# Untethered underwater drone with two sensor legs, for seabed pipelines

**Who and why**
- Survey contractors inspect deep pipelines with a ship held overhead.
- They need a vehicle that works alone for a day and measures both sides of a pipe in one pass.

**Work**
- 6000 m depth in sea water, IP68.
- 24 hours at 3 knots, drawing 2.5 kW on average at 120 V.
- 8 knots with the legs stowed; holds position and heading at standstill.
- Straddles a pipe of up to 1.2 m outside diameter lying on the seabed: 0.25 m clear each side, leg ends 0.3 m above the bottom.
- Each leg end carries 2 kg: a magnetometer 50 mm across and 200 mm long, and a field electrode 40 mm across.
- No mixed metals within 0.9 m of an electrode while measuring.
- Side-looking sonar 1.2 m long on each flank; lights and cameras below.

**Safety**
- A leg that catches while moving ahead gives way at 800 N or less at its end.
- The vehicle surfaces by itself if main power or control fails.

**Handling**
- Travels in a 20 ft container (5.9 m inside): at most 5.8 m long, 1.4 m wide and 1.4 m high, legs stowed.
- At most 3.6 t in air. Lifted by a two-leg sling, up to 20 degrees from upright, at 1.5 times its weight.
- Recharges within 12 hours from the ship's 120 V, 60 A supply.

**Business**
- Five vehicles a year.
- Build cost under €900,000 without survey instruments; tooling under €60,000.
- The maker is a marine equipment workshop. It has no composite lay-up room, and machines titanium only up to 300 mm across.

The designer's answer:

## What the depth and the pipe demand

- Pressure: 1040 kg/m³ × 9.81 × 6000 m = 61.2 MPa.
- Energy: 2.5 kW × 24 h = 60 kWh.
- The leg ends must stand well over 1.7 m apart, yet stow inside a hull that fits the container.
- Lift: 3.2 t × 1.5 / 2 / cos 20° = 2.55 t on each lifting point, if they share evenly.

## Layout choices

| Question | Rejected | Why it loses | Chosen |
|---|---|---|---|
| Keeping water out | One pressure hull, 1 m across | Scaled from our 270 mm housings, its aluminium wall is 111 mm: 870 kg per metre, against 805 kg of water displaced. It sinks empty | Flooded hull, small dry housings, syntactic foam |
| Leg stowage | One-piece folding leg | Its 2435 mm would reach 375 mm past the tail's joint face | Telescopic, 740 mm stroke, folding aft |
| Leg direction | Vertical legs | A 1 m hull cannot set them 1.7 m apart | Splayed 22.5° |
| Propulsion | One stern propeller with fins | Fins do nothing at standstill | Four stern thrusters and four in tunnels; fins steer only under way |

Forty pressure-tolerant 1.5 kWh batteries give the 60 kWh. They stand eight by five, and their top corners lie 463 mm from the axis, which sets the 1000 mm hull. The 106 mm left in the bay is too short for another 133 mm row.

## Legs that straddle, stow and yield

The tips lie 2559 mm below the hull's axis. With 0.3 m under them, the largest pipe's centre is 2259 mm below it. The gap is 2259 × sin 22.5° + 35 − 600 = 299 mm.

The leg is two streamlined phenolic tubes, 260 × 84 and 209 × 62 mm. Their screws and inserts near the electrode are titanium. Fully out, the slider and the mouth collar guide the lower tube 235 mm apart. A 472 N tip load puts 472 × 1245 / 235 = 2.5 kN on the acetal slider.

The lead screw rises 16 mm a turn and does not lock, so a drag brake holds it. In return, a leg can be pushed in without power.

A drive on the pivot's own line would stick out through the skin. It stands 140 mm higher instead and turns the leg through an 18:52 gear pair. The gear is also the disc of a slip clutch: 25.5 kN × 0.3 × 2 faces × 75.5 mm = 1155 N·m, taken as 1150. An encoder on the pivot, behind the clutch, still knows the leg's angle after a slip.

## What each axis needs and gets

| Axis | Needs | Gets |
|---|---|---|
| Leg fold | Under 250 N·m to raise a drawn-in leg on deck (estimated masses) | 500 N·m rated, 1000 peak. At slip the reducer sees 1150 × 18/52 = 398 N·m, and takes 600 briefly. The brake holds 0.8 × 1444 = 1155 N·m |
| Leg extension | About 100 N, the lower leg's weight in air | 500 N at 30 mm/s |
| Fins | At 8 knots and stall: 8.7 kPa × 0.15 m² = 1.3 kN, 89 mm behind the stock: 116 N·m | 80 N·m rated, 160 peak |
| Thrusters | The drag at 8 knots, to be measured | 15 N·m at 1700 rpm (2670 W) at the stern, 15 N·m at 1500 rpm in the tunnels |

At 50% efficiency a stern thruster gives 2670 × 0.5 / 3.8 m/s = 350 N. Angled at 23°, four push 1.3 kN ahead. Pairs of 7004 angular-contact bearings carry thrust both ways.

The cost aim decides the families: all eight thrusters share one pod, and all six rotary drives share one case. Both are filled with oil at 0.5 bar above the sea, so their walls carry no depth load.

## Dry housings, buoyancy and the way up

Three 7075 housings hold the electronics. With a 210 mm bore and 30 mm wall, hoop stress is at most 2 × 61.2 × 135² / (135² − 105²) = 310 MPa. The floor's rounded corner is the worst place, at an estimated 330; bar this thick yields well below the usual 460, so its strength must be tested. Two titanium trim spheres with 25 mm walls see 180 MPa against 275. Their 276 mm flanges stay within the titanium limit.

Steel weights of 20 and 43 kg in water hang on permanent magnets. Dropping the first ends the descent; dropping the second leaves an estimated 22 kg of lift at the surface. A safety board with its own battery drops both if power, the computer's heartbeat or a leak probe calls for it. The transponder can do the same from its own cell, outside every housing.

## Pieces, materials and processes

Five vehicles a year cannot repay moulding dies, so large parts come from plate, sheet and simple forming tools.

| Pieces | Material | Process and what it asks |
|---|---|---|
| Ring frames | Aluminium 6061-T6 | Routed from 40 mm plate; rounded inside corners |
| Longerons, battery bars | 6061-T6 | Sawn, drilled; plain sections |
| Mid-body skins | 5052-H32 | Laser cut, rolled; one curvature |
| Bow panels, tail skins, sail | ASA | Vacuum formed, routed; shapes that leave the tool |
| Nose | A356 | Sand cast with its instrument tubes; 1.5° draft |
| Tunnel ducts | ABS | Cut, rolled hot, seam welded |
| Pods, drive cases | 6061-T6 | Turned; main seats in one chucking |
| Propellers | A356 | Investment cast, bore reamed |
| Gears | Stainless 420 | Hobbed, hardened to 40 HRC |
| Pivot shafts | Titanium grade 2 | Turned |
| Leg tubes | Phenolic laminate | Bought tube, sawn |
| Leg tips | ASA | Printed solid; no voids to crush |
| Fins | ASA | Routed halves, bonded |

The long rolled skins are aluminium because they shrink with the frame. An ASA skin 1.7 m long would end up about 12 mm shorter at depth: 61 / (3 × 3000) = 0.7%. The ASA sail therefore has slotted screw holes.

Foam, batteries, motors, reducers, bearings, seals, connectors, instruments and the deck charger are bought.

## Cables through a flooded hull

Three oil-filled junction boxes hold the motor drivers. Trunks run in conduits through the foam, 120 V drive power to starboard, signals with the 24 and 12 V supplies to port. Every lead to a box has its own keyed socket, so bow and tail unplug. Leg cables pass through the hollow pivots, then run down as coiled cords.

## Building and servicing

Thrusters, drives and housings are closed first. The mid-body grows round three frames and the leg wells: legs, then batteries, then foam. Bow and tail slide in on two pins each and take 24 M12 bolts. Skins, fins, propellers and weights follow. Batteries lift out through the top once the sail, covers, foam hatches and the cables over the batteries are off.

## Check against the brief

| Target | Verdict |
|---|---|
| 6000 m, IP68 | Stresses as above; to be pressure tested |
| 24 h at 3 knots, 2.5 kW, 120 V | Missed once the batteries age: 60 / 2.5 = 24.0 h with new batteries and no reserve; draw at 3 knots to be tested. Ageing takes it under 24 h: does the buyer accept that, or want a longer battery bay, with more weight and foam? Bay and foam would share 5.8 − 5.6 = 0.2 m; how many batteries that can float must be worked out first |
| 8 knots | To be tested; drag must stay under 1.3 kN |
| Holding at standstill | To be tested |
| Pipe clearance | Met, 0.299 m against 0.25 |
| Tip sensors, 2 kg | Met: seats for 50 × 200 mm and 40 mm; in air 100 + 20 = 120 N hang on a drag brake that holds 160 |
| Mixed metals | Met with the leg fully out; nearest is the lead screw, 1.04 m away against 0.9 |
| Flank sonar, lights, cameras | Met: arrays 3695 − 2495 = 1200 mm long; five lamp bars and two cameras below |
| Leg gives way | 472 N extended, 678 N drawn in, of 800 allowed, at a friction of 0.3; above 0.35 the springs must be softer; to be tested |
| Surfaces by itself | To be tested |
| Size | Met: 5.60 × 1.14 × 1.24 m of 5.8 × 1.4 × 1.4, fins at full angle |
| Mass | Met: 3.2 t specified, about 2.8 t estimated, of 3.6 allowed |
| Lifting | Not met for certain: rings take 3 t against 2.55 if they share evenly; frames to be proof-loaded. The centre of gravity must be measured before the first lift: if one ring bears over 3 × cos 20° / 4.8 = 58.7% of the load, as it does with that centre more than 0.16 m off the middle between them, it must be a larger size, with a larger pocket and skin opening, still to be worked out |
| Recharge | 60 / 7.2 kW = 8.3 h, about 9 with losses, of the 12 allowed; to be tested. To fill 120 V batteries the supply must rise above 120 V, and flat ones start below it, so a charger that steps the voltage down as well as up comes with the vehicle. It stands on deck, between the ship's supply and the charging socket, and draws and gives at most 60 A |
| €900,000, €60,000 tooling | Not costed; both sums must be worked out before release. Shared pods and drives, aluminium frames and formed skins serve it |
| Five a year | Processes chosen for it |

The model has neither a longer battery bay nor larger lifting rings: it shows the present bay, and the 3 t rings with their pockets and skin openings. It also lacks the deck charger, which is bought apart and stays on the ship.

Weak spots still open, to be settled before release:

- The clutch yields only fore and aft, not sideways. An extended leg swept right back lands on the hull, because only a drawn-in leg fits its well. The hull needs a buffer there, not in the model yet, and the sideways load that a leg bears must be worked out.
- Dropping a weight needs a live coil, hence the two separate cells. The safety board's gives 1 A at 21 V, and both coils at once draw 2 × 15 × 21 / 24² = 1.1 A, so it must fire them in turn.
- The formed bow and tail skins are pinned by plain screws and are strained at depth: a 1.3 m cheek shrinks by 9 mm. Their holes must be slotted like the sail's.
- 7075-T6 is prone to stress corrosion; the housings rely on their anodising. The T73 temper resists it but is weaker, so the strength test must decide the temper.
- Full fin angle at 8 knots exceeds the drive's continuous rating. The legs' 500:1 reducer in place of the 300:1 would give 80 × 500 / 300 = 133 N·m, and still turn the fins at 20 degrees a second: the motor would run at 20 × 500 / 6 = 1667 rpm, against 2407 in the legs' drives.
- The distribution board may run too hot; its temperature is to be measured.
- The hexagon couplings' play is to be measured.

design.py (build123d, millimetres) builds the pieces and their assembly, and ends with product, the parts list, where each made piece names the folder of its shop programs. Part 1 of 6:

FILE: design.py
"""A 5.6 m survey vehicle for 6000 m, with two folding, telescopic sensor booms.

Hull coordinates: x forward from the nose, y to port, z up from the axis.
Angles round the hull start at the port side: 90 is the crown, -90 the keel.
"""

import math
from collections import defaultdict
from functools import cache
from typing import NamedTuple

from build123d import *


# ---------------------------------------------------------------- Hull
LENGTH, HULL_R = 5600, 500
AXIS_Z = 2559.3
BOW_X, BOW_OGIVE = -1696, 3570                 # where the taper starts, and its radius
TAIL_X, TAIL_OGIVE = -4370, 2150
# Skins: the rolled ones are marine aluminium, which shrinks with the frame in the deep; the formed ones are ASA
SKIN, SEAM = 5, 2
SKIN_FIT = 0.2                                 # between a skin and the rim under it
NOSE_SEAM, PANEL_FORE, PANEL_AFT = -396, -188, -1325
SHOULDER_SEAM, SAIL_SEAM, DECK_SEAM, CAP_SEAM = -2030, -2525, -3735, -5420
BOW_JOINT, TAIL_JOINT, BAND = -1716, -4310, 20  # section joints; the band that each frame shows
WAIST, COVER_EDGE, CROWN_EDGE, SAIL_EDGE = -4.6, 17, 46, 66      # lengthwise seams, degrees
CROWN_Z = 360
SCORE_WIDTH, SCORE_DEPTH = 3, 1                # a seam within one skin is a score
DIMPLE_D, DIMPLE_DEPTH = 7, 0.5

# Ribbed bow panels
BAND_Z = 62                                    # half the width of the band between them
PANEL_CORNERS = [(PANEL_FORE, 128, 40), (-255, BAND_Z, 60), (-940, BAND_Z, 120), (PANEL_AFT, 306, 90)]   # x, z, radius
RIB_PITCH, RIB_R, RIB_DEPTH = 18, 4, 1.2
PANEL_BORDER, PORT_BORDER = 9, 6               # from a panel, and from a port, to the seam round it
VENTS = [-838, -665, -492, -321]               # middles of the flood slots
VENT_LENGTH, VENT_WIDTH, VENT_Z = 126, 24, 93
PERFORATION_X, PERFORATION_D, PERFORATION_ANGLES = -705, 7, range(16, 88, 5)

# Nose ports: y, z, diameter
SIDE_PORTS, TOP_PORT, LOW_PORT = [(80, -26, 84), (-80, -26, 84)], (0, 32, 80), (0, -70, 48)
PORT_FLOOR, PORT_WALL, PORT_STEM, PORT_LIP, CAST_DRAFT = -132, 8, 24, 2, 1.5
PORT_SEAM_END = -90                            # the cast seams round the ports run out here
NOSE_CORE = (68, 28, 126)
BAND_PORT_X, BAND_PORT_D = -425, 36
SCANNER_X, SCANNER_D = -475, 56

# Dorsal cover and sail
COVER_FORE, COVER_RAKE = -2549, 0.85           # its lower front corner; x gained for each mm of height
COVER_VENTS, COVER_VENT_X, COVER_VENT_PITCH = 7, -2640, 170
COVER_VENT_LENGTH, COVER_VENT_ANGLES = 118, (20.8, 23.6)
SAIL_HALF = 160                                # half the width of its foot
SAIL_CREST = [(-2120, 0), (-2240, 15), (-2340, 52), (-2435, 94), (-2535, 128), (-2700, 150),
              (-3020, 112), (-3260, 76), (-3500, 32), (-3690, 0)]      # x, height over the hull
AERIAL_X, AERIAL_D, AERIAL_LENGTH, AERIAL_PROUD = -2660, 25, 82, 12

# Flank arrays and belly
ARRAY_X, ARRAY_BARS, ARRAY_CROSS = (-2495, -3695), [(-5.8, -13.8), (-25.8, -33.8)], (-2795, -3005)
LAMP_X, LAMP_ANGLES, LAMP_OPENING = (-2440, -3130), (-16, -8, 0, 8, 16), 20
CAMERA_X, CAMERA_Y, CAMERA_D = -2125, 85, 90
LOG_X, LOG_D = -3380, 170
MODEM_X, MODEM_DOME, PUCK_D = -4145, 26, 70
COUPLER_X = -4055
DECK_X, DECK_FITTINGS = -4045, {"Charge socket": 82.5, "Deck key": 90, "Battery isolator": 97.5}      # their angles
TRANSPONDER_X, TRANSPONDER_ANGLE, TRANSPONDER_LENGTH, TRANSPONDER_PROUD = -1900, 74, 220, 25      # on the port side of the crown

# ---------------------------------------------------------------- Frame
FRAME, LAND, RING, CORNER = 40, 4, 45, 11
FRAMES = {"nose": -382, "bow": -955, "bow tunnel": -1305, "bow joint": BOW_JOINT + FRAME, "fore joint": BOW_JOINT,
          "boom": -2010, "fore battery": -2505, "aft battery": -3715, "aft joint": TAIL_JOINT + FRAME,
          "tail joint": TAIL_JOINT, "stern tunnel": -4660, "fin": -5010, "tail": -5392}     # their forward faces
JOINT_R, JOINT_BOLTS, JOINT_DOWEL, JOINT_WINDOW = 450, 24, 16, 420
DOWEL_HEAD, DOWEL_HALF, DOWEL_ANGLE = 15.85, 25, 22.5      # the half that slides into the mid-body; one pin is round, the other a diamond
DOWEL_NOSE, DOWEL_DIAMOND = 6, (11, 3.6)       # the diamond's width at its waist and at its tips
BAR = 50                                       # square longerons
END_BARS, END_BAR_R = (45, 135, -135, -45), 345
MID_BARS, MID_BAR_R = (52.5, 127.5), 440
PLATE = 12                                     # stringers, well walls, lamp saddles
STRINGER_ANGLES, STRINGER_DEPTH = (6.5, 173.5, -173.5, -6.5), 80
STRINGER_SCREWS, STRINGER_BOLTS = (-530, -630, -730, -840), ((195, 230), (350, 395))
TAIL_ROD, TAIL_ROD_R = 25, 172
LANE_Y, LANE_Z, LANE_D, HARNESS_D = 165, 262, 46, 30      # cable conduits: power to starboard, signals to port
TAIL_LANE_Z, NOSE_LANE_Z = 175, 190
ARRAY_WAY, LOG_WAY, MAGNET_WAY, PUCK_WAY, WAY_D = (362, -165), (48, -165), -200, -395, 20      # holes for single leads
HOIST_THREAD, HOIST_Z, HOIST_ROOM = 20, 455, (125, 110, 415)      # swivel hoist rings; length, width and floor of their pockets
BATTEN, BATTEN_R, BATTEN_SCREW, BATTEN_X = (40, 20), 484.5, 11, (-2830, -3130, -3430)      # under the seam between flank and cover
POST_HEXAGON, POST_STUD, COVER_POSTS_X = 10, 8, (-2935, -3325)      # stand-offs under the skins
ARRAY_POSTS_X, EAR_ANGLE = (-2775, -3025, -3252, -3479), 21.9       # they hold the tongues of the H, and the strips beside the lamps
FOAM_GAP, FOAM_FIT, FOAM_BOND = 1.5, 0.3, 0.1  # under the skin; round a plug; in a bond
FOAM_DENSITY, NOSE_DENSITY = 0.5, 0.66         # g/cm3; the heavier grade in the nose levels the vehicle
NOSE_FOAM, TAIL_FOAM, BOLT_ROOM = (-550, -750), -5145, (425, 90)   # radius and length left free at a section joint
HATCH_HALF, HATCH_SLABS, CLEAT, CLEAT_SCREW = 230, 6, (200, 75, 5), 70
ANODE, ANODE_SCREW, ANODE_X = (100, 40, 20), 30, {"Bow longeron": -1540, "Mid longeron": -2440, "Tail longeron": -4480}
TRIM_ANGLES, TRIM_PLATES, TRIM_R, TRIM_BOLT = (-45, -135), 2, (125, 250), (52, 165)      # their number is set in the test tank

# ---------------------------------------------------------------- Thrusters
TUNNEL_D, DUCT_WALL, MOUTH_RING = 248, 4, 300
STRUT_LENGTH, STRUT_CHORD, STRUT_WIDTH, STRUT_SCREW = 109, 65, 30, 20
LEAD_HOLE, HOSE_TAIL, WIRE_BORE = 23, 24, 13   # the 21 mm plug of a hose passes through strut and frame; its tail stands in the strut
POD_ANODE, POD_ANODE_Z, POD_ANODE_SEAT = (25, 12), 18, (26, 2)      # a zinc button opposite the strut
POD_R, POD_FLAT, POD_TIP = 50, 46, 92          # a pod's origin is on its axis, over the strut
POD_OUT = 334                                  # in a tunnel, from the hull's axis
POD_X, POD_Y, POD_TILT = -5165, 485, 23        # round the tail
POD_FRONT, POD_JOINT, POD_END = 64, -36, -196
POD_BEARING, POD_BEARINGS = (20, 42, 12), (-63, -178)     # 7004; their aft faces
POD_STATOR, POD_ROTOR = (53, 86, -160, -72), (24, 51, -152, -80)     # bore, outside, from, to
POD_SEAL, POD_LAND, POD_BORE, DOME_THREAD, FINE = (20, 35, 10), 33, 88, 20, 1.5
PENETRATOR_SEAT, THRUSTER_HOSE = (23, 6), 12   # spot face for its head and O-ring
SHIM = 1                                       # nominal; each bearing pair is measured and shimmed to its preload
HUB_FORE, HUB_AFT, HUB_R, HUB_BORE, DRIVE_PIN, DRIVE_PIN_Z = -199, -241, 25, 16, 5, -205
PROPELLER = dict(blades=5, pitch=200, radius=112,      # sections: radius, chord, thickness
                 sections=[(18, 32, 10), (40, 46, 8), (60, 64, 6.5), (80, 74, 5.5), (95, 66, 4.5), (105, 46, 3.5), (111, 20, 3)])
TUNNEL_ROTOR = dict(blades=4, pitch=170, radius=120, sections=[(18, 32, 10), (50, 56, 8), (85, 84, 6), (122, 108, 4.5)])
BRACKET_WIDTH, BRACKET_TAIL, BRACKET_BOLT = 60, 40, 18
SEAT_FIT, ROTOR_FIT, BOND_FIT = 0.012, 0.04, 0.025      # m5 and s6, ground; H7, for retaining compound
O_CORD, O_DEPTH, O_GROOVE, O_SEAT = 2.5, 2, 3.4, 3      # static seals: piston groove to ISO 3601-2; counterbore round a stem

# ---------------------------------------------------------------- Rotary drives
DRIVE_R, DRIVE_FLANGE_R, DRIVE_FLANGE, DRIVE_PILOT, DRIVE_BOLT_R = 60, 80, 16, 80, 70
DRIVE_JOINT, DRIVE_END, DRIVE_BORE = -42, -202, 108
OUTPUT_BEARING, TAPER, OUTPUT_BEARINGS, OUTPUT_SEAL = (30, 55, 17), 16, (-15, -55), (30, 47, 10)      # 32006
ENCODER, MAGNET_RING = (45, 55, -35, -21), (36, 44, -34, -22)      # bore, outside, from, to
REDUCER_DOWEL, REDUCER_DOWEL_ANGLE, REDUCER_DOWEL_DEPTH = 8, 90, 14      # the holes in the reducer's case
# Its dowels are diamond pins: diameter and length of the s6 shank and of the head; nose; width at waist and tips
REDUCER_PIN = dict(shank=(REDUCER_DOWEL + 0.03, 15), head=(REDUCER_DOWEL - 0.04, 13), nose=2, diamond=(6.5, 2))
REDUCER_R, REDUCER_END, REDUCER_BOLT_R, REDUCER_SPLIT = 48, -114, 38, -90
OUTPUT_STUB, HEXAGON, INPUT_STUB, FLAT = 29, 26, 12, 1.5       # the output shafts drive through hexagons
PLUG, PLUG_PITCH, PLUG_LENGTH, PLUG_Z = 10, 1, 8, (-30, -162)   # oil plugs; behind them the encoder's and the brake's lead ways
DRIVE_STATOR, DRIVE_ROTOR, BRAKE = (43, 70, -152, -126), (22, 41, -150, -128), (30, 60, -171, -153)
MOTOR_BEARING, MOTOR_BEARING_Z = (17, 40, 12), -184       # 6203
SMALL_PORT, LARGE_PORT = (15.875, 25.4 / 18), (22.225, 25.4 / 14)      # 5/8-18 and 7/8-14 UNF, for bulkhead connectors
CONNECTOR_LENGTH, ELBOW = 28, (30, 11)         # of a straight one; reach and height of a right-angle one
BOOM_RATIO, FIN_RATIO = 500, 300

# ---------------------------------------------------------------- Fins
FIN_X, FIN_ANGLES, FIN_TRAVEL = -5140, (45, 135, -135, -45), 25
FIN_ROOT, FIN_TIP = ((-4830, 486), (-5400, 266)), ((-5170, 655), (-5500, 655))      # x, radius of nose and tail
FIN_ROOT_T, FIN_TIP_T = 56, 22
FIN_SEAT, FIN_BRACKET, FIN_BOLT = 275, 25, 60  # radius of the drive's flange
SQUARE, STOCK_FROM, STOCK_TO, FIN_PIN, FIN_PIN_R = 22, 355, 465, 6, 445      # the square of the stock

# ---------------------------------------------------------------- Booms
# A boom's own axes: x forward, y along the pivot, z up the boom, from the pivot.
SPLAY, PIVOT_X, PIVOT_OUT, PIVOT_DOWN = 22.5, -2250, 66, 366
FOLD, STROKE, PORT_DRAWN_IN = 90, 740, 170
UPPER_FOIL = (42, 36, 10, 380, 30)             # half thickness; radii of nose, tail and flank; x of the thickest place
LOWER_FOIL = (31, 26, 7, 325, 35)
BULB_FOIL, BULB_OUT = (50, 48, 25, 260, 38), 19
UPPER_WALL, LOWER_WALL, SLIDE_PLAY = 3.5, 3, 0.6
HEAD_R, HEAD_END, SPIGOT_END, SPIGOT_X = 118, -100, -150, (-55, 110)
STEP_Z, NECK_Z, CAP_Z, TIP_Z = -1220, -1960, -2170, -2435
COLLAR, SLIDER_Z, SLIDER, SOCKET = 60, -970, 30, 40
# Tr16x16 P4 climbs at 20 degrees and does not lock. The motor's drag brake holds 160 N or more against the lower boom's weight of 100,
# and a push of about 250 N drives the boom in without power
SCREW_X, LEAD_SCREW, LEAD = 70, 16, 16
MOTOR_D, MOTOR_LENGTH, MOTOR_FLANGE, MOTOR_BOLT, COUPLING = 40, 125, 8, 28, 20
NUT_D, NUT_LENGTH, NUT_FLANGE, NUT_BOLT = 28, 35, 10, 21
TUBE_SCREW, TUBE_FIT = 25, 0.3                 # from a tube's end; round a spigot
ROOT_SCREWS, ROOT_ROWS = range(-36, 97, 33), (13, 37)      # x, and from the tube's end
TUBE_SEAM_X, TUBE_SCORE, SEAM_DEPTH, ANODE_FLAT = 18, 0.6, 0.7, 106      # depths of the seams along a tube and round it
ELECTRODE_Z, ELECTRODE_D, MAGNETOMETER = -2050, 40, (50, 200)
PIVOT_D, PIVOT_BORE, BUSH_D, BUSH_FLANGE = 60, 20, 70, 6
PIVOT_ENCODER, PIVOT_MAGNET, ENCODER_BOLT = (45, 100, 0, 14), (36, 44, 1, 13), 43      # outside the well, behind the clutch
BUFFER, BUFFER_STUD, DRAIN = (40, 60), 12, 6   # the stop of the stowed boom; the flood hole in its tip
MODULE, GEAR_TEETH, PINION_TEETH, GEAR_WIDTH, GEAR_EDGE, BACKLASH = 4, 52, 18, 30, 0.3, 0.25
GEAR_HARDNESS = 40                             # HRC, of both gears and the pinion's shaft
GEAR_BORE, GEAR_WEB, GEAR_RECESS = 128, 12, 176        # the gear is the disc of a slip clutch
CLUTCH_HUB, CLUTCH_D, CLUTCH_FLANGE, LINING = 120, 174, 16, 2
CLUTCH_BOLT_R, CLUTCH_DOWEL, SPRING_PACK, SPRING_SEAT = 45, (12, 28), (10.2, 20, 6.8), 14
WELL_TOP, WELL_END, WELL_SIDES, WELL_SCREWS = 225, -4015, (6, 158), (280, 385)
GROOVE_X, GROOVE_ANGLES = (-2105, -3990), (-54.5, -66)
BULB_POCKET, ROOT_POCKET = (-3520, -50), ((-2140, -2310), -46.5)

# ---------------------------------------------------------------- Supply and electronics
BATTERY, BATTERY_ROWS, BATTERY_COLUMNS = (133, 159, 381), 8, 5
TRAY_Z, PAD = -140, (100, 2)                   # ribbed rubber under and beside the batteries takes up their tolerances
BATTERY_Z = TRAY_Z + PAD[1]
TRAY, TRAY_SIDE, TRAY_BEND = 5, 230, 8
BEARER, BEARERS, BATTERY_PLAY = 40, (-330, 0, 330), 0.4
POT_R, POT_BORE, POT_LENGTH, POT_FLOOR, POT_CORNER, POT_BOLT_R = 135, 210, 210, 50, 30, 100
LID, LID_SPIGOT, LID_FILLET, LID_BOLT_R, LID_PORT_R = 70, 45, 12, 126, 80
LID_RING, LID_CORD = 196.22, 5.33              # ISO 3601-1 size 368, stretched 2.6% in its groove
POTS_Y, POTS_Z, PAYLOAD_Z = 140, 95, 30
MODULE_SIZE, MODULE_Y = (90, 50, 80), 30
BACKUP_SIZE, BACKUP_AT, PROBE_AT = (26, 42), (-65, -39), (25, 85)
BOARD, BOARD_HOLES = (110, 110, 1.6), (38, 45)
SAFETY_PLUGS = {"supply": (-24, 42), "backup": (-10, 42), "probes": (24, 42), "sea water": (-16, 12), "commands": (30, 0)}
DISTRIBUTION_PLUGS = {"supply": (-2.5, 42), "enable": (18, -44)}
SPHERE_R, SPHERE_WALL, SPHERE_FLANGE_R, SPHERE_FLANGE, SPHERE_BOLT_R = 118, 25, 138, 12, 129
BOX_SIZE, BOX_BOLT_Y, BOX_HEADS = (420, 84, 80), 120, 8.2      # junction boxes; room for their screws' heads
BOW_BOX_WIDTH, BOW_BOX_Z, BOW_BOX_WELL = 340, 70, 150          # it lies low, so that its trunks come down onto it
BOX_SOCKET, SOCKET_PITCH, PLUG_LENGTH_OUT = (24, 10), 40, 30   # keyed sockets; how far a mated plug stands out of one
RISER, OVER_Z, DOOR_END = 27, 395, -4145       # trunks rise this far from a frame, and cross it at this height; end of the payload door
ASCENT_WEIGHT, DESCENT_WEIGHT = (220, 165), (150, 170)      # diameter and length: 43 and 20 kg in water
WEIGHT_OFF, MAGNET_D, MAGNET_Z, MAGNET_LUG = (118, 85), (120, 100), -322, -225      # fore and aft
COMPENSATOR_D, COMPENSATOR_REACH, COMPENSATOR_Y, COMPENSATOR_Z = 90, 58, 345, 170
CARRIER, SIDE_CARRIER_R, SIDE_CARRIER_HALF, KEEL_CARRIER_Z = 8, 437, 130, -400
SADDLE_X, LAMP_R, LAMP_WIDTH = (-2600, -3020), 462, 62

# ================================================================ Shared features
PITCH = {4: 0.7, 5: 0.8, 6: 1, 8: 1.25, 10: 1.5, 12: 1.75, 16: 2, 20: 2.5}
CLEARANCE = {4: 4.5, 5: 5.5, 6: 6.6, 8: 9, 10: 11, 12: 13.5, 16: 17.5}
COUNTERBORE = {6: (12, 7), 8: (15, 9), 10: (18, 11), 12: (20, 13), 16: (26, 17)}
BASE = (Align.CENTER, Align.CENTER, Align.MIN)
FLIP = Rot(180, 0, 0)
SIDES = (1, -1)                                # port, starboard


def sin(degrees):
    return math.sin(math.radians(degrees))


def cos(degrees):
    return math.cos(math.radians(degrees))


def polar(radius, angle):
    return radius * cos(angle), radius * sin(angle)


def circle_of(radius, count, first=0):
    return [polar(radius, first + 360 * k / count) for k in range(count)]


def facing(point, way, x_way=None):
    """A place at point whose z axis points that way."""
    return Plane(origin=point, x_dir=x_way, z_dir=way).location


class Holes(NamedTuple):
    """Like holes, each along -z of its place. A tapped one has its thread's diameter and depth."""
    places: list
    d: float
    depth: float
    tap: bool = False
    sink: float = 0
    bore: tuple = ()
    ream: bool = False
    above: float = 1
    fine: float = 0
    point: bool = False                        # the drill's point shows

    @property
    def core(self):
        """Diameter and depth of the tap drill."""
        step = 0.05 if self.d < 13 else 0.25
        pitch = self.fine or PITCH[self.d]
        return round((self.d - pitch) / step) * step, self.depth + 3 * pitch


def countersink(d, sink, depth):
    """90 degrees; with spline faces, which cut a doubly curved skin more surely than a cone does."""
    profile = [(0, 1), (sink / 2 + 1, 1), (d / 2, (d - sink) / 2), (d / 2, -depth), (0, -depth)]
    return turned(Turning(profile, edge=0)).solid().transform_geometry(Matrix())


def drill(*groups):
    for holes in groups:
        if not holes.places:
            continue
        with Locations(*holes.places):
            if holes.sink:
                add(countersink(holes.d, holes.sink, holes.depth), mode=Mode.SUBTRACT)
            elif holes.point:
                add(turned(Turning([(0, 1), *steps(1, (holes.d, -holes.depth)), (0, -holes.depth - 0.3 * holes.d)], edge=0)), mode=Mode.SUBTRACT)
            elif holes.bore:
                CounterBoreHole(holes.d / 2, holes.bore[0] / 2, holes.bore[1], holes.depth)
            else:
                for d, depth in [(holes.d, holes.depth)] + ([holes.core] if holes.tap else []):
                    with Locations((0, 0, -depth)):
                        Cylinder(d / 2, depth + holes.above, align=BASE, mode=Mode.SUBTRACT)


def under(places, depth):
    return [place * Pos(0, 0, -depth) for place in places]


def at_z(z, points, way=1):
    return [Pos(x, y, z) * (Location() if way > 0 else FLIP) for x, y in points]


def at_x(x, points, way=1):
    return [facing((x, y, z), (way, 0, 0), (0, 1, 0)) for y, z in points]


def pair(y, z):
    return [(y, z), (-y, z)]


def clear(places, screw, depth):
    return Holes(places, CLEARANCE[screw], depth + 1)


def counterbored(places, screw, depth=FRAME):
    return Holes(places, CLEARANCE[screw], depth + 1, bore=COUNTERBORE[screw])


def countersunk(places, screw, depth):
    """ISO 10642."""
    return Holes(places, CLEARANCE[screw], depth + 1, sink=2.24 * screw)


def tapped(places, screw, depth):
    return Holes(places, screw, depth, tap=True)


def connector_ports(places, port=SMALL_PORT):
    return Holes(places, port[0], 19, tap=True, fine=port[1])


def drilled(blank, holes):
    with BuildPart() as part:
        add(blank)
        drill(*holes)
    return part.part


def corners(sketch):
    """The vertices at which an outline kinks."""
    ends = defaultdict(list)
    for edge in sketch.edges():
        for t, way in ((0, 1), (1, -1)):
            ends[tuple(round(v, 3) for v in edge @ t)].append((edge % t) * way)
    return [v for v in sketch.vertices() if sum(ends[tuple(round(c, 3) for c in v)], Vector()).length > 0.02]


def rounded_polygon(corners):
    """Corners (x, y, radius)."""
    with BuildSketch() as shape:
        Polygon(*[c[:2] for c in corners], align=None)
        for x, y, radius in corners:
            if radius:
                fillet(shape.vertices().sort_by_distance((x, y, 0))[0], radius)
    return shape.sketch


class Thread(NamedTuple):
    """On the axis, from its start to its end."""
    d: float
    pitch: float
    start: float
    end: float
    male: bool = False


class Turning(NamedTuple):
    """Half a section, clockwise: points (r, z), or (r, z, radius) after an arc.

    Grooves are (r at the bottom, from z, to z). A nut thread stands at its core in the profile.
    """
    profile: list
    grooves: tuple = ()
    threads: tuple = ()
    edge: float = 0.5


def half_section(turning):
    """With a lead-in chamfer on every square outside edge."""
    points = turning.profile
    with BuildSketch() as section:
        with BuildLine():
            for a, b in zip(points, points[1:] + points[:1]):
                RadiusArc(a[:2], b[:2], b[2]) if len(b) > 2 else Line(a[:2], b[:2])
        make_face()
        for a, b, c in zip(points[-1:] + points, points, points[1:] + points[:1]):
            before, after = Vector(b[:2]) - Vector(a[:2]), Vector(c[:2]) - Vector(b[:2])
            square = len(b) == len(c) == 2 and abs(before.dot(after)) < 1e-6 and before.cross(after).Z < 0
            starts = [t for t in turning.threads if t.start == b[1] and abs(t.d / 2 - b[0]) < t.pitch]
            size = (0.7 if starts[0].male else 0.5) * starts[0].pitch if starts else turning.edge
            if b[0] and square and 0 < size < min(before.length, after.length) - 0.5:
                chamfer(section.vertices().sort_by_distance((*b[:2], 0))[0], size)
    return section.sketch


def turned(turning):
    section = half_section(turning)
    hollows = [(t.d / 2, t.start, t.end) for t in turning.threads if not t.male]
    with BuildPart() as part:
        with BuildSketch(Plane.XZ):
            add(section)
            for r, z0, z1 in turning.grooves:
                with Locations((r + 50, (z0 + z1) / 2)):
                    Rectangle(100, abs(z1 - z0), mode=Mode.SUBTRACT)
            for r, z0, z1 in hollows:
                with Locations((0, (z0 + z1) / 2)):
                    Rectangle(2 * r, abs(z1 - z0), mode=Mode.SUBTRACT)
        revolve(axis=Axis.Z)
    return part.part


def steps(z, *rounds):
    """Profile points from z on: each round is (diameter, the z that it runs to)."""
    points = []
    for d, end in rounds:
        points += [(d / 2, z), (d / 2, end)]
        z = end
    return points


def sleeve(bore, outside, z0, z1):
    return turned(Turning(steps(z1, (outside, z0), (bore, z1))))


def rod(d, z0, z1, x=0, y=0, mode=Mode.ADD):
    """In the part at hand."""
    with Locations((x, y, min(z0, z1))):
        Cylinder(d / 2, abs(z1 - z0), align=BASE, mode=mode)


def hexagon(across, z0, z1, mode=Mode.ADD):
    """In the part at hand."""
    with BuildSketch(Plane.XY.offset(z0), mode=Mode.PRIVATE) as flats:
        RegularPolygon(across / 2, 6, major_radius=False)
    extrude(flats.sketch, amount=z1 - z0, mode=mode)


def mirrored(piece):
    with BuildPart() as part:
        add(piece)
        mirror(about=Plane.XZ, mode=Mode.REPLACE)
    return part.part


# ================================================================ The hull's form
def taper(x):
    """The end of the hull that x lies toward: its way, start, ogive radius, the centre and radius of its round tip."""
    way, start, ogive, tip = (1, BOW_X, BOW_OGIVE, 0) if x > -LENGTH / 2 else (-1, TAIL_X, TAIL_OGIVE, -LENGTH)
    run = abs(tip - start)
    round_r = (ogive ** 2 - run ** 2 - (ogive - HULL_R) ** 2) / (2 * (ogive - run))
    return way, start, ogive, tip - way * round_r, round_r


def hull_r(x, depth=0.0):
    """The radius at x of the surface that lies depth under the outside."""
    way, start, ogive, centre, round_r = taper(x)
    if way * (x - start) <= 0:
        return HULL_R - depth
    if (x - start) / (centre - start) <= (ogive - depth) / (ogive - round_r):
        return math.sqrt((ogive - depth) ** 2 - (x - start) ** 2) - ogive + HULL_R
    return math.sqrt(max((round_r - depth) ** 2 - (x - centre) ** 2, 0))


def on_hull(x, angle, depth=0.0):
    """A place on the outside, or depth under it, with z pointing out and x forward."""
    lean = math.degrees(math.atan2(hull_r(x - 0.01) - hull_r(x + 0.01), 0.02))
    return Rot(angle - 90, 0, 0) * Pos(x, 0, hull_r(x)) * Rot(0, lean, 0) * Pos(0, 0, -depth)


def radial(x, angle, radius):
    """A place with z pointing straight away from the axis and x forward."""
    return Rot(angle - 90, 0, 0) * Pos(x, 0, radius)


@cache
def hull_outline(depth):
    """Half the lengthwise section."""
    with BuildSketch() as outline:
        with BuildLine():
            ends = []
            for x in (0, -LENGTH):
                way, start, ogive, centre, round_r = taper(x)
                blend = start + (centre - start) * (ogive - depth) / (ogive - round_r)
                tip = x - way * depth
                for a, b in ((start, blend), (blend, tip)):
                    ThreePointArc(*[(s, hull_r(s, depth) * (s != tip)) for s in (a, (a + b) / 2, b)])
                ends.append(((start, HULL_R - depth), (tip, 0)))
            for a, b in zip(*ends):
                Line(a, b)
        make_face()
    return outline.sketch


def hull_body(depth, fore, aft, first=-90, span=360):
    """The solid inside that depth, between two stations."""
    with BuildPart() as body:
        with BuildSketch(Plane.XY.rotated((first, 0, 0))):
            add(hull_outline(depth))
            with Locations(((fore + aft) / 2, 0)):
                Rectangle(fore - aft, 4 * HULL_R, mode=Mode.INTERSECT)
        revolve(axis=Axis.X, revolution_arc=span)
    return body.part


def hull_wall(fore, aft, first, span, ribs=()):
    """The skin between two stations, from the angle first on, with a groove at each of ribs."""
    with BuildPart() as wall:
        with BuildSketch(Plane.XY.rotated((first, 0, 0))):
            add(hull_outline(0))
            add(hull_outline(SKIN), mode=Mode.SUBTRACT)
            with Locations(((fore + aft) / 2, 0)):
                Rectangle(fore - aft, 4 * HULL_R, mode=Mode.INTERSECT)
            if ribs:
                with Locations(*[(x, hull_r(x, RIB_DEPTH - RIB_R)) for x in ribs]):
                    Circle(RIB_R, mode=Mode.SUBTRACT)
        revolve(axis=Axis.X, revolution_arc=span)
    return wall.part


def aft_face(frame):
    return FRAMES[frame] - FRAME


def middle(frame):
    return FRAMES[frame] - FRAME / 2


# ================================================================ Skins
HALF = SEAM / 2
HALF_ANGLE = math.degrees(HALF / HULL_R)
SCREW_IN = 10                                  # from a seam to its screws
SCREW_ANGLE = math.degrees(SCREW_IN / HULL_R)
SIDE_CARRIERS = (-20, -160)
BOW_END, MID_FORE = BOW_JOINT + BAND + HALF, BOW_JOINT - BAND - HALF
MID_AFT, TAIL_FORE = TAIL_JOINT + BAND + HALF, TAIL_JOINT - BAND - HALF
STRUT_FOOT = POD_FLAT + STRUT_LENGTH

# Tunnels: x, the angle of the mouth that the pod faces, the way from it to its frame
TUNNELS = {"bow side": (FRAMES["bow tunnel"] + STRUT_FOOT, 180, -1), "bow lift": (aft_face("bow tunnel") - STRUT_FOOT, 90, 1),
           "stern lift": (FRAMES["stern tunnel"] + STRUT_FOOT, 90, -1), "stern side": (aft_face("stern tunnel") - STRUT_FOOT, 180, 1)}
WEIGHTS_X = (FRAMES["boom"] + WEIGHT_OFF[0], aft_face("aft battery") - WEIGHT_OFF[1])


def rows(*stations):
    return [(x, angle) for x, *angles in stations for angle in angles]


def other_side(screws):
    return [(x, 180 - angle) for x, angle in screws]


def both_sides(screws):
    return screws + other_side(screws)


def upside_down(screws):
    return [(x, -angle) for x, angle in screws]


# The flush screws of each skin as (x, angle); a skin that has a twin is listed for the port side.
PANEL_SCREWS = rows((NOSE_SEAM, 32, 70), (middle("bow"), 26, 70), (PANEL_AFT + SCREW_IN, 56, 80))
CHEEK_SCREWS = rows((NOSE_SEAM - SCREW_IN, 9.5, -9.5), *[(x, STRINGER_ANGLES[0], STRINGER_ANGLES[3]) for x in STRINGER_SCREWS],
                    (PANEL_AFT - SCREW_IN, 36, 16, -16, -36), (BOW_END + SCREW_IN - HALF, 37.5, 7.5, -22.5, -37.5))
SCREWS = {
    "nose": both_sides(rows((NOSE_SEAM + SCREW_IN, 9.5, -9.5))),
    "upper panel": PANEL_SCREWS,
    "lower panel": upside_down(PANEL_SCREWS),
    "cheek": CHEEK_SCREWS,
    "bow crown": both_sides(rows((PANEL_AFT - SCREW_IN, 62), (BOW_END + SCREW_IN - HALF, 67.5))),
    "fore crown": both_sides(rows((MID_FORE - SCREW_IN + HALF, 67.5), (SHOULDER_SEAM + SCREW_IN, 62))),
    "fore side": rows((MID_FORE - SCREW_IN + HALF, 4, 37.4), (SHOULDER_SEAM + SCREW_IN, 4, 37.4)),
    "shoulder": rows((SHOULDER_SEAM - SCREW_IN, 0, 30, 60), (SAIL_SEAM + SCREW_IN, 2, 13)),
    "cover": rows((SAIL_SEAM - SCREW_IN, 30, 60), (DECK_SEAM + SCREW_IN, 30, 60), *[(x, COVER_EDGE + SCREW_ANGLE) for x in BATTEN_X],
                  *[(x, MID_BARS[0]) for x in COVER_POSTS_X]),
    "sail nose": both_sides(rows((SHOULDER_SEAM - SCREW_IN, 69), (SAIL_SEAM + SCREW_IN, 69))),
    "sail": both_sides(rows((SAIL_SEAM - SCREW_IN, 69), (DECK_SEAM + SCREW_IN, 69))),
    "fore flank": rows((MID_FORE - SCREW_IN + HALF, -22.5, -52.5), (SHOULDER_SEAM + SCREW_IN, -12, -42)),
    "flank": rows((SHOULDER_SEAM - SCREW_IN, -12, -42), (SAIL_SEAM - SCREW_IN, 8, -43), (DECK_SEAM + SCREW_IN, 8, -43),
                  *[(x, COVER_EDGE - SCREW_ANGLE) for x in BATTEN_X], *[(x, SIDE_CARRIERS[0]) for x in ARRAY_POSTS_X]),
    "aft flank": rows((DECK_SEAM - SCREW_IN, 8, -43), (MID_AFT + SCREW_IN - HALF, -7.5, -52.5)),
    "belly": both_sides(rows((MID_FORE - SCREW_IN + HALF, -82.5), (SHOULDER_SEAM, -73), (DECK_SEAM, -72), (MID_AFT + SCREW_IN - HALF, -82.5),
                             *[(x, EAR_ANGLE - 90) for x in SADDLE_X])),
    "aft deck": both_sides(rows((DECK_SEAM - SCREW_IN, 24, 64), (MID_AFT + SCREW_IN - HALF, 22.5, 67.5))),
    "tail panel": rows((TAIL_FORE - SCREW_IN + HALF, 22.5, 67.5), (middle("stern tunnel"), 20, 70), (middle("fin") - 4, 20, 70), (CAP_SEAM + 9, 20, 70)),
    "tail cap": rows((CAP_SEAM - 9, 45, 135, -135, -45)),
}


def skin_holes(skin):
    return countersunk([on_hull(x, angle) for x, angle in SCREWS[skin]], 6, 2 * SKIN)


def beside_crown(z):
    return [(x, math.degrees(math.asin(z / hull_r(x)))) for x in (-1375, -1475, -1580)]


DIMPLES = {
    "nose": both_sides(rows((-77, 18), (-105, -44), (-185, 33, -33), (-182, -43), (-168, -70), (-285, 12.5, -12.5))),
    "cheek": rows((-950, 7, -7), (-985, 0), (-1215, 19.5, -19.5), (-1255, 29, -29), (-1320, 10), (-1088, -17), *[(x, WAIST + 1.5, WAIST - 1.5) for x in (-1335, -1455, -1580)])
    + beside_crown(CROWN_Z - 14) + upside_down(beside_crown(CROWN_Z - 14)),
    "bow crown": both_sides(beside_crown(CROWN_Z + 10)),
    "fore side": rows(*[(x, WAIST + SCREW_ANGLE, CROWN_EDGE - SCREW_ANGLE) for x in (-1850, -1935)]),
    "fore flank": rows(*[(x, WAIST - SCREW_ANGLE, -43, -47) for x in (-1850, -1935)]),
    "shoulder": rows((SHOULDER_SEAM - SCREW_IN, 10, 22), *[(x, WAIST + SCREW_ANGLE) for x in (-2110, -2290)]),
    "flank": rows(*[(x, WAIST - SCREW_ANGLE) for x in (-2110, -2290)]),
}


def dimples(skin, side=1):
    return Holes([on_hull(x, 90 - side * (90 - angle)) for x, angle in DIMPLES.get(skin, ())], DIMPLE_D, DIMPLE_DEPTH, point=True)


# ---------------------------------------------------------------- Bow
def panel_outline(grow):
    """A ribbed panel seen from the side, grown by that much all round."""
    with BuildSketch() as outline:
        add(rounded_polygon([(PANEL_FORE, 2 * HULL_R, 0), *PANEL_CORNERS, (PANEL_AFT, 2 * HULL_R, 0)]))
        offset(amount=grow, kind=Kind.INTERSECTION)
    return outline.sketch


@cache
def bow_seams():
    """The centre lines of the round scores about the tunnel's mouths, the band's ports and both ribbed panels."""
    with BuildPart() as patches:
        add(hull_body(SCORE_DEPTH - SCORE_WIDTH / 2, PORT_FLOOR, BOW_X))
        with BuildSketch(Plane.XZ):
            add(panel_outline(PANEL_BORDER))
            for x, d in ((TUNNELS["bow side"][0], MOUTH_RING), (BAND_PORT_X, BAND_PORT_D + 2 * PORT_BORDER)):
                with Locations((x, 0)):
                    Circle(d / 2)
        extrude(amount=HULL_R, both=True, mode=Mode.INTERSECT)
    skin = patches.faces() - patches.faces().filter_by(GeomType.PLANE) - patches.faces().filter_by(GeomType.CYLINDER)
    lines = [face.outer_wire() for face in skin.sort_by(Axis.Z)]
    return lines + [lines[-1].mirror(Plane.XY)]


@cache
def bow_scores():
    with BuildPart() as score:
        for half in (line.trim(start, start + 0.5) for line in bow_seams() for start in (0, 0.5)):
            with BuildSketch(Plane(half @ 0, z_dir=half % 0)):
                Circle(SCORE_WIDTH / 2)
            sweep(path=half, is_frenet=True)
    return score.part


def ring_seam(d):
    with BuildSketch() as seam:
        Circle((d + SCORE_WIDTH) / 2)
        Circle((d - SCORE_WIDTH) / 2, mode=Mode.SUBTRACT)
    return seam.sketch


def scores(seams, plane, fore, aft, first=-90, span=360):
    """A cutter for seams that are drawn on that plane, between two stations and from the angle first on."""
    with BuildPart() as score:
        add(hull_body(-3, fore, aft, first, span))
        add(hull_body(SCORE_DEPTH, fore + 9, aft - 2, first - 10 * (span < 360), min(span + 20, 360)), mode=Mode.SUBTRACT)
        with BuildSketch(plane):
            add(seams)
        extrude(amount=2 * HULL_R, both=True, mode=Mode.INTERSECT)
    return score.part


NOSE_PORTS = [*SIDE_PORTS, TOP_PORT, LOW_PORT]
NOSE_BACK = PORT_FLOOR - PORT_WALL
STEM_HOLES = Holes([facing((NOSE_BACK, y, z), (-1, 0, 0)) for y, z, d in NOSE_PORTS], PORT_STEM + 0.5, PORT_WALL + 2)


def nose_outside():
    with BuildPart() as nose:
        add(hull_body(0, 1, NOSE_SEAM + HALF))
        for y, z, d in NOSE_PORTS:
            with Locations(facing((PORT_FLOOR, y, z), (1, 0, 0), (0, -y, -z))):
                Cone(d / 2 - 2, d / 2 - 2 + 140 * sin(CAST_DRAFT), 140, align=BASE, mode=Mode.SUBTRACT)
        bores = nose.faces().filter_by(GeomType.CONE).edges()
        fillet([edge for edge in bores if edge.geom_type == GeomType.BSPLINE], PORT_LIP)
        add(scores([Pos(y, z) * ring_seam(d + 2 * PORT_BORDER) for y, z, d in NOSE_PORTS], Plane.YZ, 5, PORT_SEAM_END), mode=Mode.SUBTRACT)
    return nose.part


@cache
def nose_room():
    """The hollow behind the port tubes."""
    with BuildPart() as room:
        add(hull_body(SKIN, 0, NOSE_SEAM - 9, 90))
        with BuildSketch(Plane.YZ.offset(NOSE_BACK)):
            for y, z, d in NOSE_PORTS:
                with Locations((y, z)):
                    Circle(d / 2 + SKIN)
            Polygon(*[port[:2] for port in (SIDE_PORTS[0], TOP_PORT, SIDE_PORTS[1], LOW_PORT)], align=None)
        extrude(amount=SKIN - NOSE_BACK, mode=Mode.SUBTRACT)
        with BuildSketch(Plane.YZ.offset(NOSE_BACK)):  # cored out between the four tubes
            with Locations((0, SIDE_PORTS[0][1] - 1)):
                SlotOverall(*NOSE_CORE[:2])
        extrude(amount=NOSE_CORE[2], taper=CAST_DRAFT)
    return room.part


def panel_cutter():
    with BuildPart() as cutter:
        with BuildSketch(Plane.XZ):
            add(panel_outline(HALF))
            mirror(about=Plane.XZ)
        extrude(amount=HULL_R, both=True)
    return cutter.part


def make_nose():
    """Cast in one with its port tubes."""
    with BuildPart() as nose:
        add(nose_outside())
        for hollow in (nose_room(), panel_cutter(), bow_scores()):
            add(hollow, mode=Mode.SUBTRACT)
        drill(STEM_HOLES, skin_holes("nose"), dimples("nose"))
    return nose.part


RIBS = range(PANEL_FORE - RIB_PITCH, PANEL_AFT + 2 * SCREW_IN, -RIB_PITCH)
PERFORATIONS = Holes([on_hull(PERFORATION_X, angle) for angle in PERFORATION_ANGLES], PERFORATION_D, 2 * SKIN)


def panel_side_view(up):
    """The upper (1) or lower (-1) panel with its flood slots."""
    with BuildSketch() as view:
        add(panel_outline(-HALF))
        with Locations(*[(x, VENT_Z) for x in (VENTS if up < 0 else VENTS[:1])]):
            RectangleRounded(VENT_LENGTH, VENT_WIDTH, 9, mode=Mode.SUBTRACT)
        if up < 0:
            mirror(about=Plane.XZ, mode=Mode.REPLACE)
    return view.sketch


@cache
def scanner_notch():
    with BuildSketch() as notch:
        with Locations((SCANNER_X, 0)):
            Circle(SCANNER_D / 2 + 3)
    return notch.sketch


@cache
def ribbed_panel(up):
    """The port half; each panel is parted on the centre line."""
    with BuildPart() as panel:
        add(hull_wall(PANEL_FORE + 9, PANEL_AFT - 9, 0 if up > 0 else -95, 95, RIBS))
        with BuildSketch(Plane.XZ.offset(-HALF)):
            add(panel_side_view(up))
        extrude(amount=-HULL_R, mode=Mode.INTERSECT)
        if up > 0:
            drill(PERFORATIONS, skin_holes("upper panel"))
        else:
            extrude(scanner_notch(), amount=-HULL_R, mode=Mode.SUBTRACT)
            drill(skin_holes("lower panel"))
    return panel.part


def make_left_upper_panel():
    return ribbed_panel(1)


def make_right_upper_panel():
    return mirrored(ribbed_panel(1))


def make_left_lower_panel():
    return ribbed_panel(-1)


def make_right_lower_panel():
    return mirrored(ribbed_panel(-1))


def cheek_side_view():
    with BuildSketch() as view:
        with Locations(((NOSE_SEAM - HALF + BOW_END) / 2, 0)):
            Rectangle(NOSE_SEAM - HALF - BOW_END, 2 * (CROWN_Z - HALF))
        add(panel_outline(HALF), mode=Mode.SUBTRACT)
        add(panel_outline(HALF).mirror(Plane.XZ), mode=Mode.SUBTRACT)
        with Locations((TUNNELS["bow side"][0], 0)):
            Circle(TUNNEL_D / 2, mode=Mode.SUBTRACT)
        with Locations((BAND_PORT_X, 0)):
            Circle(BAND_PORT_D / 2 + 1, mode=Mode.SUBTRACT)
    return view.sketch


def cheek_seams():
    """From the ring round the tunnel's mouth up to the ribbed panel, and aft along the waist."""
    x = TUNNELS["bow side"][0]
    with BuildSketch() as seams:
        with Locations((x, HULL_R * sin(WAIST))):
            Rectangle(x - BOW_END + 5, SCORE_WIDTH, align=(Align.MAX, Align.CENTER))
        with Locations((x, 0)):
            Rectangle(MOUTH_RING / 2 + 40, SCORE_WIDTH, 60, align=(Align.MIN, Align.CENTER))
            Circle(MOUTH_RING / 2, mode=Mode.SUBTRACT)
    return seams.sketch


@cache
def make_cheek():
    """To port."""
    with BuildPart() as cheek:
        add(hull_wall(NOSE_SEAM + 9, BOW_END - 0.5, -60, 120))
        with BuildSketch(Plane.XZ):
            add(cheek_side_view())
        extrude(amount=-2 * HULL_R, mode=Mode.INTERSECT)
        add(scores(cheek_seams(), Plane.XZ, NOSE_SEAM + 12, BOW_END - 7, -60, 120), mode=Mode.SUBTRACT)
        add(bow_scores(), mode=Mode.SUBTRACT)
        drill(skin_holes("cheek"), dimples("cheek"))
    return cheek.part


def make_right_cheek():
    return mirrored(make_cheek())


def tunnel_mouth(tunnel):
    with BuildSketch() as mouth:
        with Locations((TUNNELS[tunnel][0], 0)):
            Circle(TUNNEL_D / 2)
    return mouth.sketch

def make_bow_crown():
    with BuildPart() as crown:
        add(hull_wall(PANEL_AFT - HALF, BOW_END, 40, 100))
        split(bisect_by=Plane.XY.offset(CROWN_Z + HALF))
        extrude(tunnel_mouth("bow lift"), amount=2 * HULL_R, mode=Mode.SUBTRACT)
        drill(skin_holes("bow crown"), dimples("bow crown"))
    return crown.part


# ---------------------------------------------------------------- Mid-body
def opening(fore, aft, a0, a1, corner=0.0):
    """A cutter for a window between two stations and two angles."""
    with BuildPart() as cutter:
        with BuildSketch(Plane(radial((fore + aft) / 2, (a0 + a1) / 2, HULL_R / 2))):
            size = fore - aft, 2 * HULL_R * sin(abs(a1 - a0) / 2)
            RectangleRounded(*size, corner) if corner else Rectangle(*size)
        extrude(amount=HULL_R)
    return cutter.part


def round_opening(x, y, d, up=-1):
    with BuildPart() as cutter:
        with Locations((x, y, up * HULL_R)):
            Cylinder(d / 2, HULL_R)
    return cutter.part


def radial_opening(x, angle, d):
    return Rot(angle - 90, 0, 0) * round_opening(x, 0, d, 1)


def rolled_skin(skin, fore, aft, a0, a1, *cutters):
    """Sheet cut in the flat and rolled, so that its edges are square to it."""
    edge = Edge.make_line(radial(fore, a0, HULL_R).position, radial(aft, a0, HULL_R).position)
    outside = Face.revolve(edge, a1 - a0, Axis.X)
    if cutters:
        outside = outside.cut(*cutters).faces().sort_by(SortBy.AREA)[-1]
    with BuildPart() as sheet:
        point = outside.position_at(0.5, 0.5)
        outward = outside.normal_at(point).dot(Vector(0, point.Y, point.Z)) > 0
        add(Solid.thicken(outside, -SKIN if outward else SKIN))
        drill(skin_holes(skin), dimples(skin))
    return sheet.part


def raked(way):
    """All that lies ahead of (1) or behind (-1) the dorsal cover's slanted front edge."""
    foot = COVER_FORE - way * HALF, HULL_R * sin(COVER_EDGE)
    low, high = [(foot[0] + COVER_RAKE * (z - foot[1]), z) for z in (foot[1] - HALF, HULL_R + 9)]
    with BuildPart() as cutter:
        with BuildSketch(Plane.XZ):
            Polygon(low, high, (high[0] + way * 600, high[1]), (high[0] + way * 600, low[1]), align=None)
        extrude(amount=2 * HULL_R, both=True)
    return cutter.part


def hoist_opening(x, way):
    """From the seam to beyond the hoist ring on the frame's face at x."""
    return opening(*sorted((x + way * (HOIST_ROOM[0] + 5), x - way * 60), reverse=True), 84, 96, 20)


def make_fore_crown():
    return rolled_skin("fore crown", MID_FORE, SHOULDER_SEAM + HALF, CROWN_EDGE + HALF_ANGLE, 180 - CROWN_EDGE - HALF_ANGLE,
                       hoist_opening(FRAMES["boom"], 1), radial_opening(TRANSPONDER_X, TRANSPONDER_ANGLE, PUCK_D + 1.2))


def make_fore_side():
    return rolled_skin("fore side", MID_FORE, SHOULDER_SEAM + HALF, WAIST + HALF_ANGLE, CROWN_EDGE - HALF_ANGLE)


@cache
def make_left_shoulder():
    return rolled_skin("shoulder", SHOULDER_SEAM - HALF, SAIL_SEAM + HALF, WAIST + HALF_ANGLE, SAIL_EDGE - HALF_ANGLE, raked(-1))


def make_right_shoulder():
    return mirrored(make_left_shoulder())


@cache
def make_left_cover():
    vents = [opening(x + COVER_VENT_LENGTH / 2, x - COVER_VENT_LENGTH / 2, *COVER_VENT_ANGLES, 6)
             for x in (COVER_VENT_X - k * COVER_VENT_PITCH for k in range(COVER_VENTS))]
    ahead = opening(SHOULDER_SEAM, SAIL_SEAM - HALF, 0, 20.6)
    return rolled_skin("cover", SHOULDER_SEAM - 100, DECK_SEAM + HALF, COVER_EDGE + HALF_ANGLE, SAIL_EDGE - HALF_ANGLE, raked(1), ahead, *vents)


def make_right_cover():
    return mirrored(make_left_cover())


FLANK_FOOT, BELOW_FLANK = GROOVE_ANGLES[1] + HALF_ANGLE, GROOVE_ANGLES[1] - 6


def bulb_opening():
    return opening(BULB_POCKET[0], GROOVE_X[1], BULB_POCKET[1], BELOW_FLANK, 70)


@cache
def make_left_fore_flank():
    return rolled_skin("fore flank", MID_FORE, SHOULDER_SEAM + HALF, FLANK_FOOT, WAIST - HALF_ANGLE)


def make_right_fore_flank():
    return mirrored(make_left_fore_flank())


@cache
def make_left_flank():
    return rolled_skin(
        "flank", SHOULDER_SEAM - HALF, DECK_SEAM + HALF, FLANK_FOOT, COVER_EDGE - HALF_ANGLE,
        opening(BOW_JOINT, SAIL_SEAM - HALF, WAIST - HALF_ANGLE, COVER_EDGE + 5),
        *[opening(*ARRAY_X, *bar, 3) for bar in ARRAY_BARS], opening(*ARRAY_CROSS, ARRAY_BARS[0][1] + 2, ARRAY_BARS[1][0] - 2),
        opening(*GROOVE_X, GROOVE_ANGLES[0], BELOW_FLANK, 40), bulb_opening(), opening(*ROOT_POCKET[0], ROOT_POCKET[1], -62, 55))


def make_right_flank():
    return mirrored(make_left_flank())


@cache
def make_left_aft_flank():
    return rolled_skin("aft flank", DECK_SEAM - HALF, MID_AFT, FLANK_FOOT, COVER_EDGE - HALF_ANGLE,
                       opening(*GROOVE_X, GROOVE_ANGLES[0], BELOW_FLANK, 40), bulb_opening())


def make_right_aft_flank():
    return mirrored(make_left_aft_flank())


def make_belly():
    return rolled_skin(
        "belly", MID_FORE, MID_AFT, -180 - GROOVE_ANGLES[1] + HALF_ANGLE, GROOVE_ANGLES[1] - HALF_ANGLE,
        opening(LAMP_X[0] + 3, LAMP_X[1] - 3, -90 - LAMP_OPENING, -90 + LAMP_OPENING, 5), round_opening(LOG_X, 0, LOG_D + 6),
        *[round_opening(CAMERA_X, y, CAMERA_D + 8) for y in (CAMERA_Y, -CAMERA_Y)],
        *[round_opening(x, 0, d + 12) for x, (d, _) in zip(WEIGHTS_X, (ASCENT_WEIGHT, DESCENT_WEIGHT))],
        *[round_opening(x, 0, PUCK_D + 1.2) for x in (MODEM_X, COUPLER_X)])


def make_aft_deck():
    return rolled_skin("aft deck", DECK_SEAM - HALF, MID_AFT, COVER_EDGE + HALF_ANGLE, 180 - COVER_EDGE - HALF_ANGLE,
                       hoist_opening(aft_face("aft battery"), -1), *[radial_opening(DECK_X, angle, BAND_PORT_D + 3) for angle in DECK_FITTINGS.values()])


# ---------------------------------------------------------------- Sail
SAIL_Y = (HULL_R - SKIN) * cos(SAIL_EDGE) - HALF


def crest(x):
    """The sail's height over the hull: a smooth curve through SAIL_CREST."""
    points = SAIL_CREST
    for k, ((x0, h0), (x1, h1)) in enumerate(zip(points, points[1:])):
        if x0 >= x > x1:
            slopes = [0 if j in (0, len(points) - 1) or points[j][1] == max(h for _, h in points) else
                      (points[j + 1][1] - points[j - 1][1]) / (points[j + 1][0] - points[j - 1][0]) for j in (k, k + 1)]
            t, run = (x - x0) / (x1 - x0), x1 - x0
            return (1 + 2 * t) * (1 - t) ** 2 * h0 + t * t * (3 - 2 * t) * h1 + run * t * (1 - t) * ((1 - t) * slopes[0] - t * slopes[1])
    return 0


def sail_z(x, y, depth=0.0):
    z = math.sqrt(HULL_R ** 2 - y * y) + SKIN_FIT + crest(x) * cos(90 * min(abs(y) / SAIL_HALF, 1)) ** 2
    if not depth:
        return z
    return z - depth * math.hypot(1, sail_z(x + 0.5, y) - sail_z(x - 0.5, y), sail_z(x, y + 0.5) - sail_z(x, y - 0.5))


def sail_body(depth, fore, aft, floor):
    """The solid under the sail's surface, a little longer and wider than the piece."""
    fore, aft = fore + 45, aft - 45
    count, half = round((fore - aft) / 45), SAIL_Y + 19
    with BuildPart() as body:
        for x in (fore + (aft - fore) * k / count for k in range(count + 1)):
            with BuildSketch(Plane.YZ.offset(x)):
                with BuildLine():
                    top = [(y, sail_z(x, y, depth)) for y in (half * k / 15 for k in range(-15, 16))]
                    add(Edge.make_spline([Vector(*p) for p in top], parameters=list(range(len(top)))))
                    Polyline(top[-1], (half, floor), (-half, floor), top[0])
                make_face()
        loft()
    return body.part


def sail_skin(fore, aft, *holes):
    with BuildPart() as skin:
        add(sail_body(0, fore, aft, 420))
        with Locations(((fore + aft) / 2, 0, HULL_R + 100)):
            Box(fore - aft, 2 * SAIL_Y, 340, mode=Mode.INTERSECT)
        add(sail_body(SKIN, fore, aft, 400), mode=Mode.SUBTRACT)
        drill(*holes)
    return skin.part


SAIL_NOSE_X, SAIL_X = (SHOULDER_SEAM - HALF, SAIL_SEAM + HALF), (SAIL_SEAM - HALF, DECK_SEAM + HALF)
AERIAL_AT = Pos(AERIAL_X, 0, sail_z(AERIAL_X, 0))
AERIAL_HOLE = Holes([AERIAL_AT * Pos(0, 0, 2)], AERIAL_D, 14)


def make_sail_nose():
    return sail_skin(*SAIL_NOSE_X, skin_holes("sail nose"))


def make_sail():
    """In the deep it is 8 shorter than the frame under it, so its screws stand in countersunk slots that run out at its ends"""
    holes = skin_holes("sail")
    flank = [(holes.sink / 2 + 1, 1), (holes.d / 2, (holes.d - holes.sink) / 2), (holes.d / 2, -holes.depth)]
    with BuildPart() as sail:
        add(sail_skin(*SAIL_X, AERIAL_HOLE))
        for place in holes.places:
            with BuildSketch(Plane(place * Plane.YZ.location)):
                Polygon(*flank, *[(-y, z) for y, z in reversed(flank)], align=None)
            extrude(amount=math.copysign(2 * SCREW_IN, place.position.X - sum(SAIL_X) / 2), mode=Mode.SUBTRACT)
        drill(holes)
    return sail.part


# ---------------------------------------------------------------- Tail
PYLON_NOTCH = (-5078, -5166, STRUT_WIDTH + 6)


def tail_notches(tunnel):
    """What a tail panel leaves free at a seam: half a tunnel's mouth and half a pylon."""
    with BuildSketch() as notches:
        add(tunnel_mouth(tunnel))
        with Locations(((PYLON_NOTCH[0] + PYLON_NOTCH[1]) / 2, 0)):
            RectangleRounded(PYLON_NOTCH[0] - PYLON_NOTCH[1], PYLON_NOTCH[2], 9)
        if tunnel == "stern lift":
            with Locations((FIN_X, hull_r(FIN_X, SKIN / 2) * cos(45))):
                RectangleRounded(38, 38, 14)
    return notches.sketch


@cache
def make_left_tail_panel():
    """Upper port and, turned over, lower starboard."""
    with BuildPart() as panel:
        add(hull_wall(TAIL_FORE, CAP_SEAM + HALF, -5, 100))
        split(bisect_by=Plane.XY.offset(HALF))
        split(bisect_by=Plane.ZX.offset(HALF))
        extrude(tail_notches("stern lift"), amount=2 * HULL_R, mode=Mode.SUBTRACT)
        with BuildSketch(Plane.XZ):
            add(tail_notches("stern side"))
        extrude(amount=-2 * HULL_R, mode=Mode.SUBTRACT)
        drill(skin_holes("tail panel"))
    return panel.part


def make_right_tail_panel():
    return mirrored(make_left_tail_panel())


def make_tail_cap():
    """The end of the tail."""
    with BuildPart() as cap:
        add(hull_wall(CAP_SEAM - HALF, -LENGTH - 1, -90, 360))
        drill(skin_holes("tail cap"))
    return cap.part


def tunnel_place(tunnel):
    """On the hull's axis: z toward the mouth that the pod faces, x toward its strut."""
    x, angle, way = TUNNELS[tunnel]
    return facing((x, 0, 0), (0, *polar(1, angle)), (way, 0, 0))


DUCT_R = TUNNEL_D / 2 + DUCT_WALL


def duct(tunnel):
    """Rolled from sheet, with its ends cut to the inside of the skin."""
    x = TUNNELS[tunnel][0]
    room = hull_body(SKIN + 1.5, x + 200, x - 200, 45).moved(tunnel_place(tunnel).inverse())
    with BuildPart() as slot:
        with BuildSketch(Plane.YZ):
            with Locations((0, POD_OUT)):
                SlotOverall(STRUT_CHORD + 3, STRUT_WIDTH + 3, rotation=90)
        extrude(amount=TUNNEL_D)
    wall = Face.revolve(Edge.make_line((-DUCT_R, 0, -HULL_R), (-DUCT_R, 0, HULL_R)), 359.8, Axis.Z).rotate(Axis.Z, 0.1)
    wall = (wall & room).faces()[0].cut(slot.part).faces()[0]
    with BuildPart() as tube:
        point = Vector(DUCT_R, 0, 0)
        add(Solid.thicken(wall, -DUCT_WALL * math.copysign(1, wall.normal_at(point).X)))
    return tube.part


def make_bow_side_duct():
    return duct("bow side")


def make_bow_lift_duct():
    return duct("bow lift")


def make_stern_lift_duct():
    return duct("stern lift")


def make_stern_side_duct():
    return duct("stern side")


# ================================================================ Frame
RIM = SKIN + SKIN_FIT
TWINS = ("upper panel", "lower panel", "cheek", "fore side", "shoulder", "cover", "fore flank", "flank", "aft flank", "tail panel")
SKIN_SCREWS = [screw for skin, screws in SCREWS.items() for screw in (both_sides(screws) if skin in TWINS else screws)]
SKIN_SCREWS += [(x, angle + 180) for x, angle in SCREWS["bow crown"] + both_sides(SCREWS["tail panel"])]
BARS = {**dict.fromkeys(("bow", "bow tunnel", "stern tunnel", "fin"), (END_BARS, END_BAR_R)),
        **dict.fromkeys(("boom", "fore battery", "aft battery"), (MID_BARS, MID_BAR_R))}
WELL_FRAMES = ("boom", "fore battery", "aft battery")


def station(x):
    return Plane.YZ.offset(x)


def outer_face(frame):
    """The face of a battery frame that looks away from the batteries, and its way."""
    return (FRAMES[frame], 1) if frame == "fore battery" else (aft_face(frame), -1)


def well(side):
    """y across a boom's well, z up it."""
    return Rot(side * SPLAY, 0, 0)


def well_point(across, down, side=1):
    return side * (across * cos(SPLAY) + down * sin(SPLAY)), across * sin(SPLAY) - down * cos(SPLAY)


def stern_pod(angle):
    """A main thruster's place: z toward its nose, x along its strut."""
    return Rot(angle - 90, 0, 0) * Pos(POD_X, 0, POD_Y) * Rot(0, 90 - POD_TILT, 0)


def tunnel_pod(tunnel):
    return tunnel_place(tunnel) * Pos(0, 0, POD_OUT)


def across_strut(x, *heights):
    """Places on a pod's x axis that look away from the pod."""
    return [facing((x, 0, z), (1, 0, 0), (0, 1, 0)) for z in heights]


def placed(outer, inner):
    return [a * b for a in outer for b in inner]


# Where the screws of the frame go in: each place lies on the first piece that its screw passes.
STERN_PODS = (0, 90, 180, -90)
STRUT_SCREWS = across_strut(STRUT_FOOT + FRAME, STRUT_SCREW, -STRUT_SCREW)
STRUT_LEAD = across_strut(STRUT_FOOT + FRAME, 0)
BRACKET_Z = (aft_face("fin") - POD_X - (STRUT_FOOT + FRAME / 2) * sin(POD_TILT)) / cos(POD_TILT)
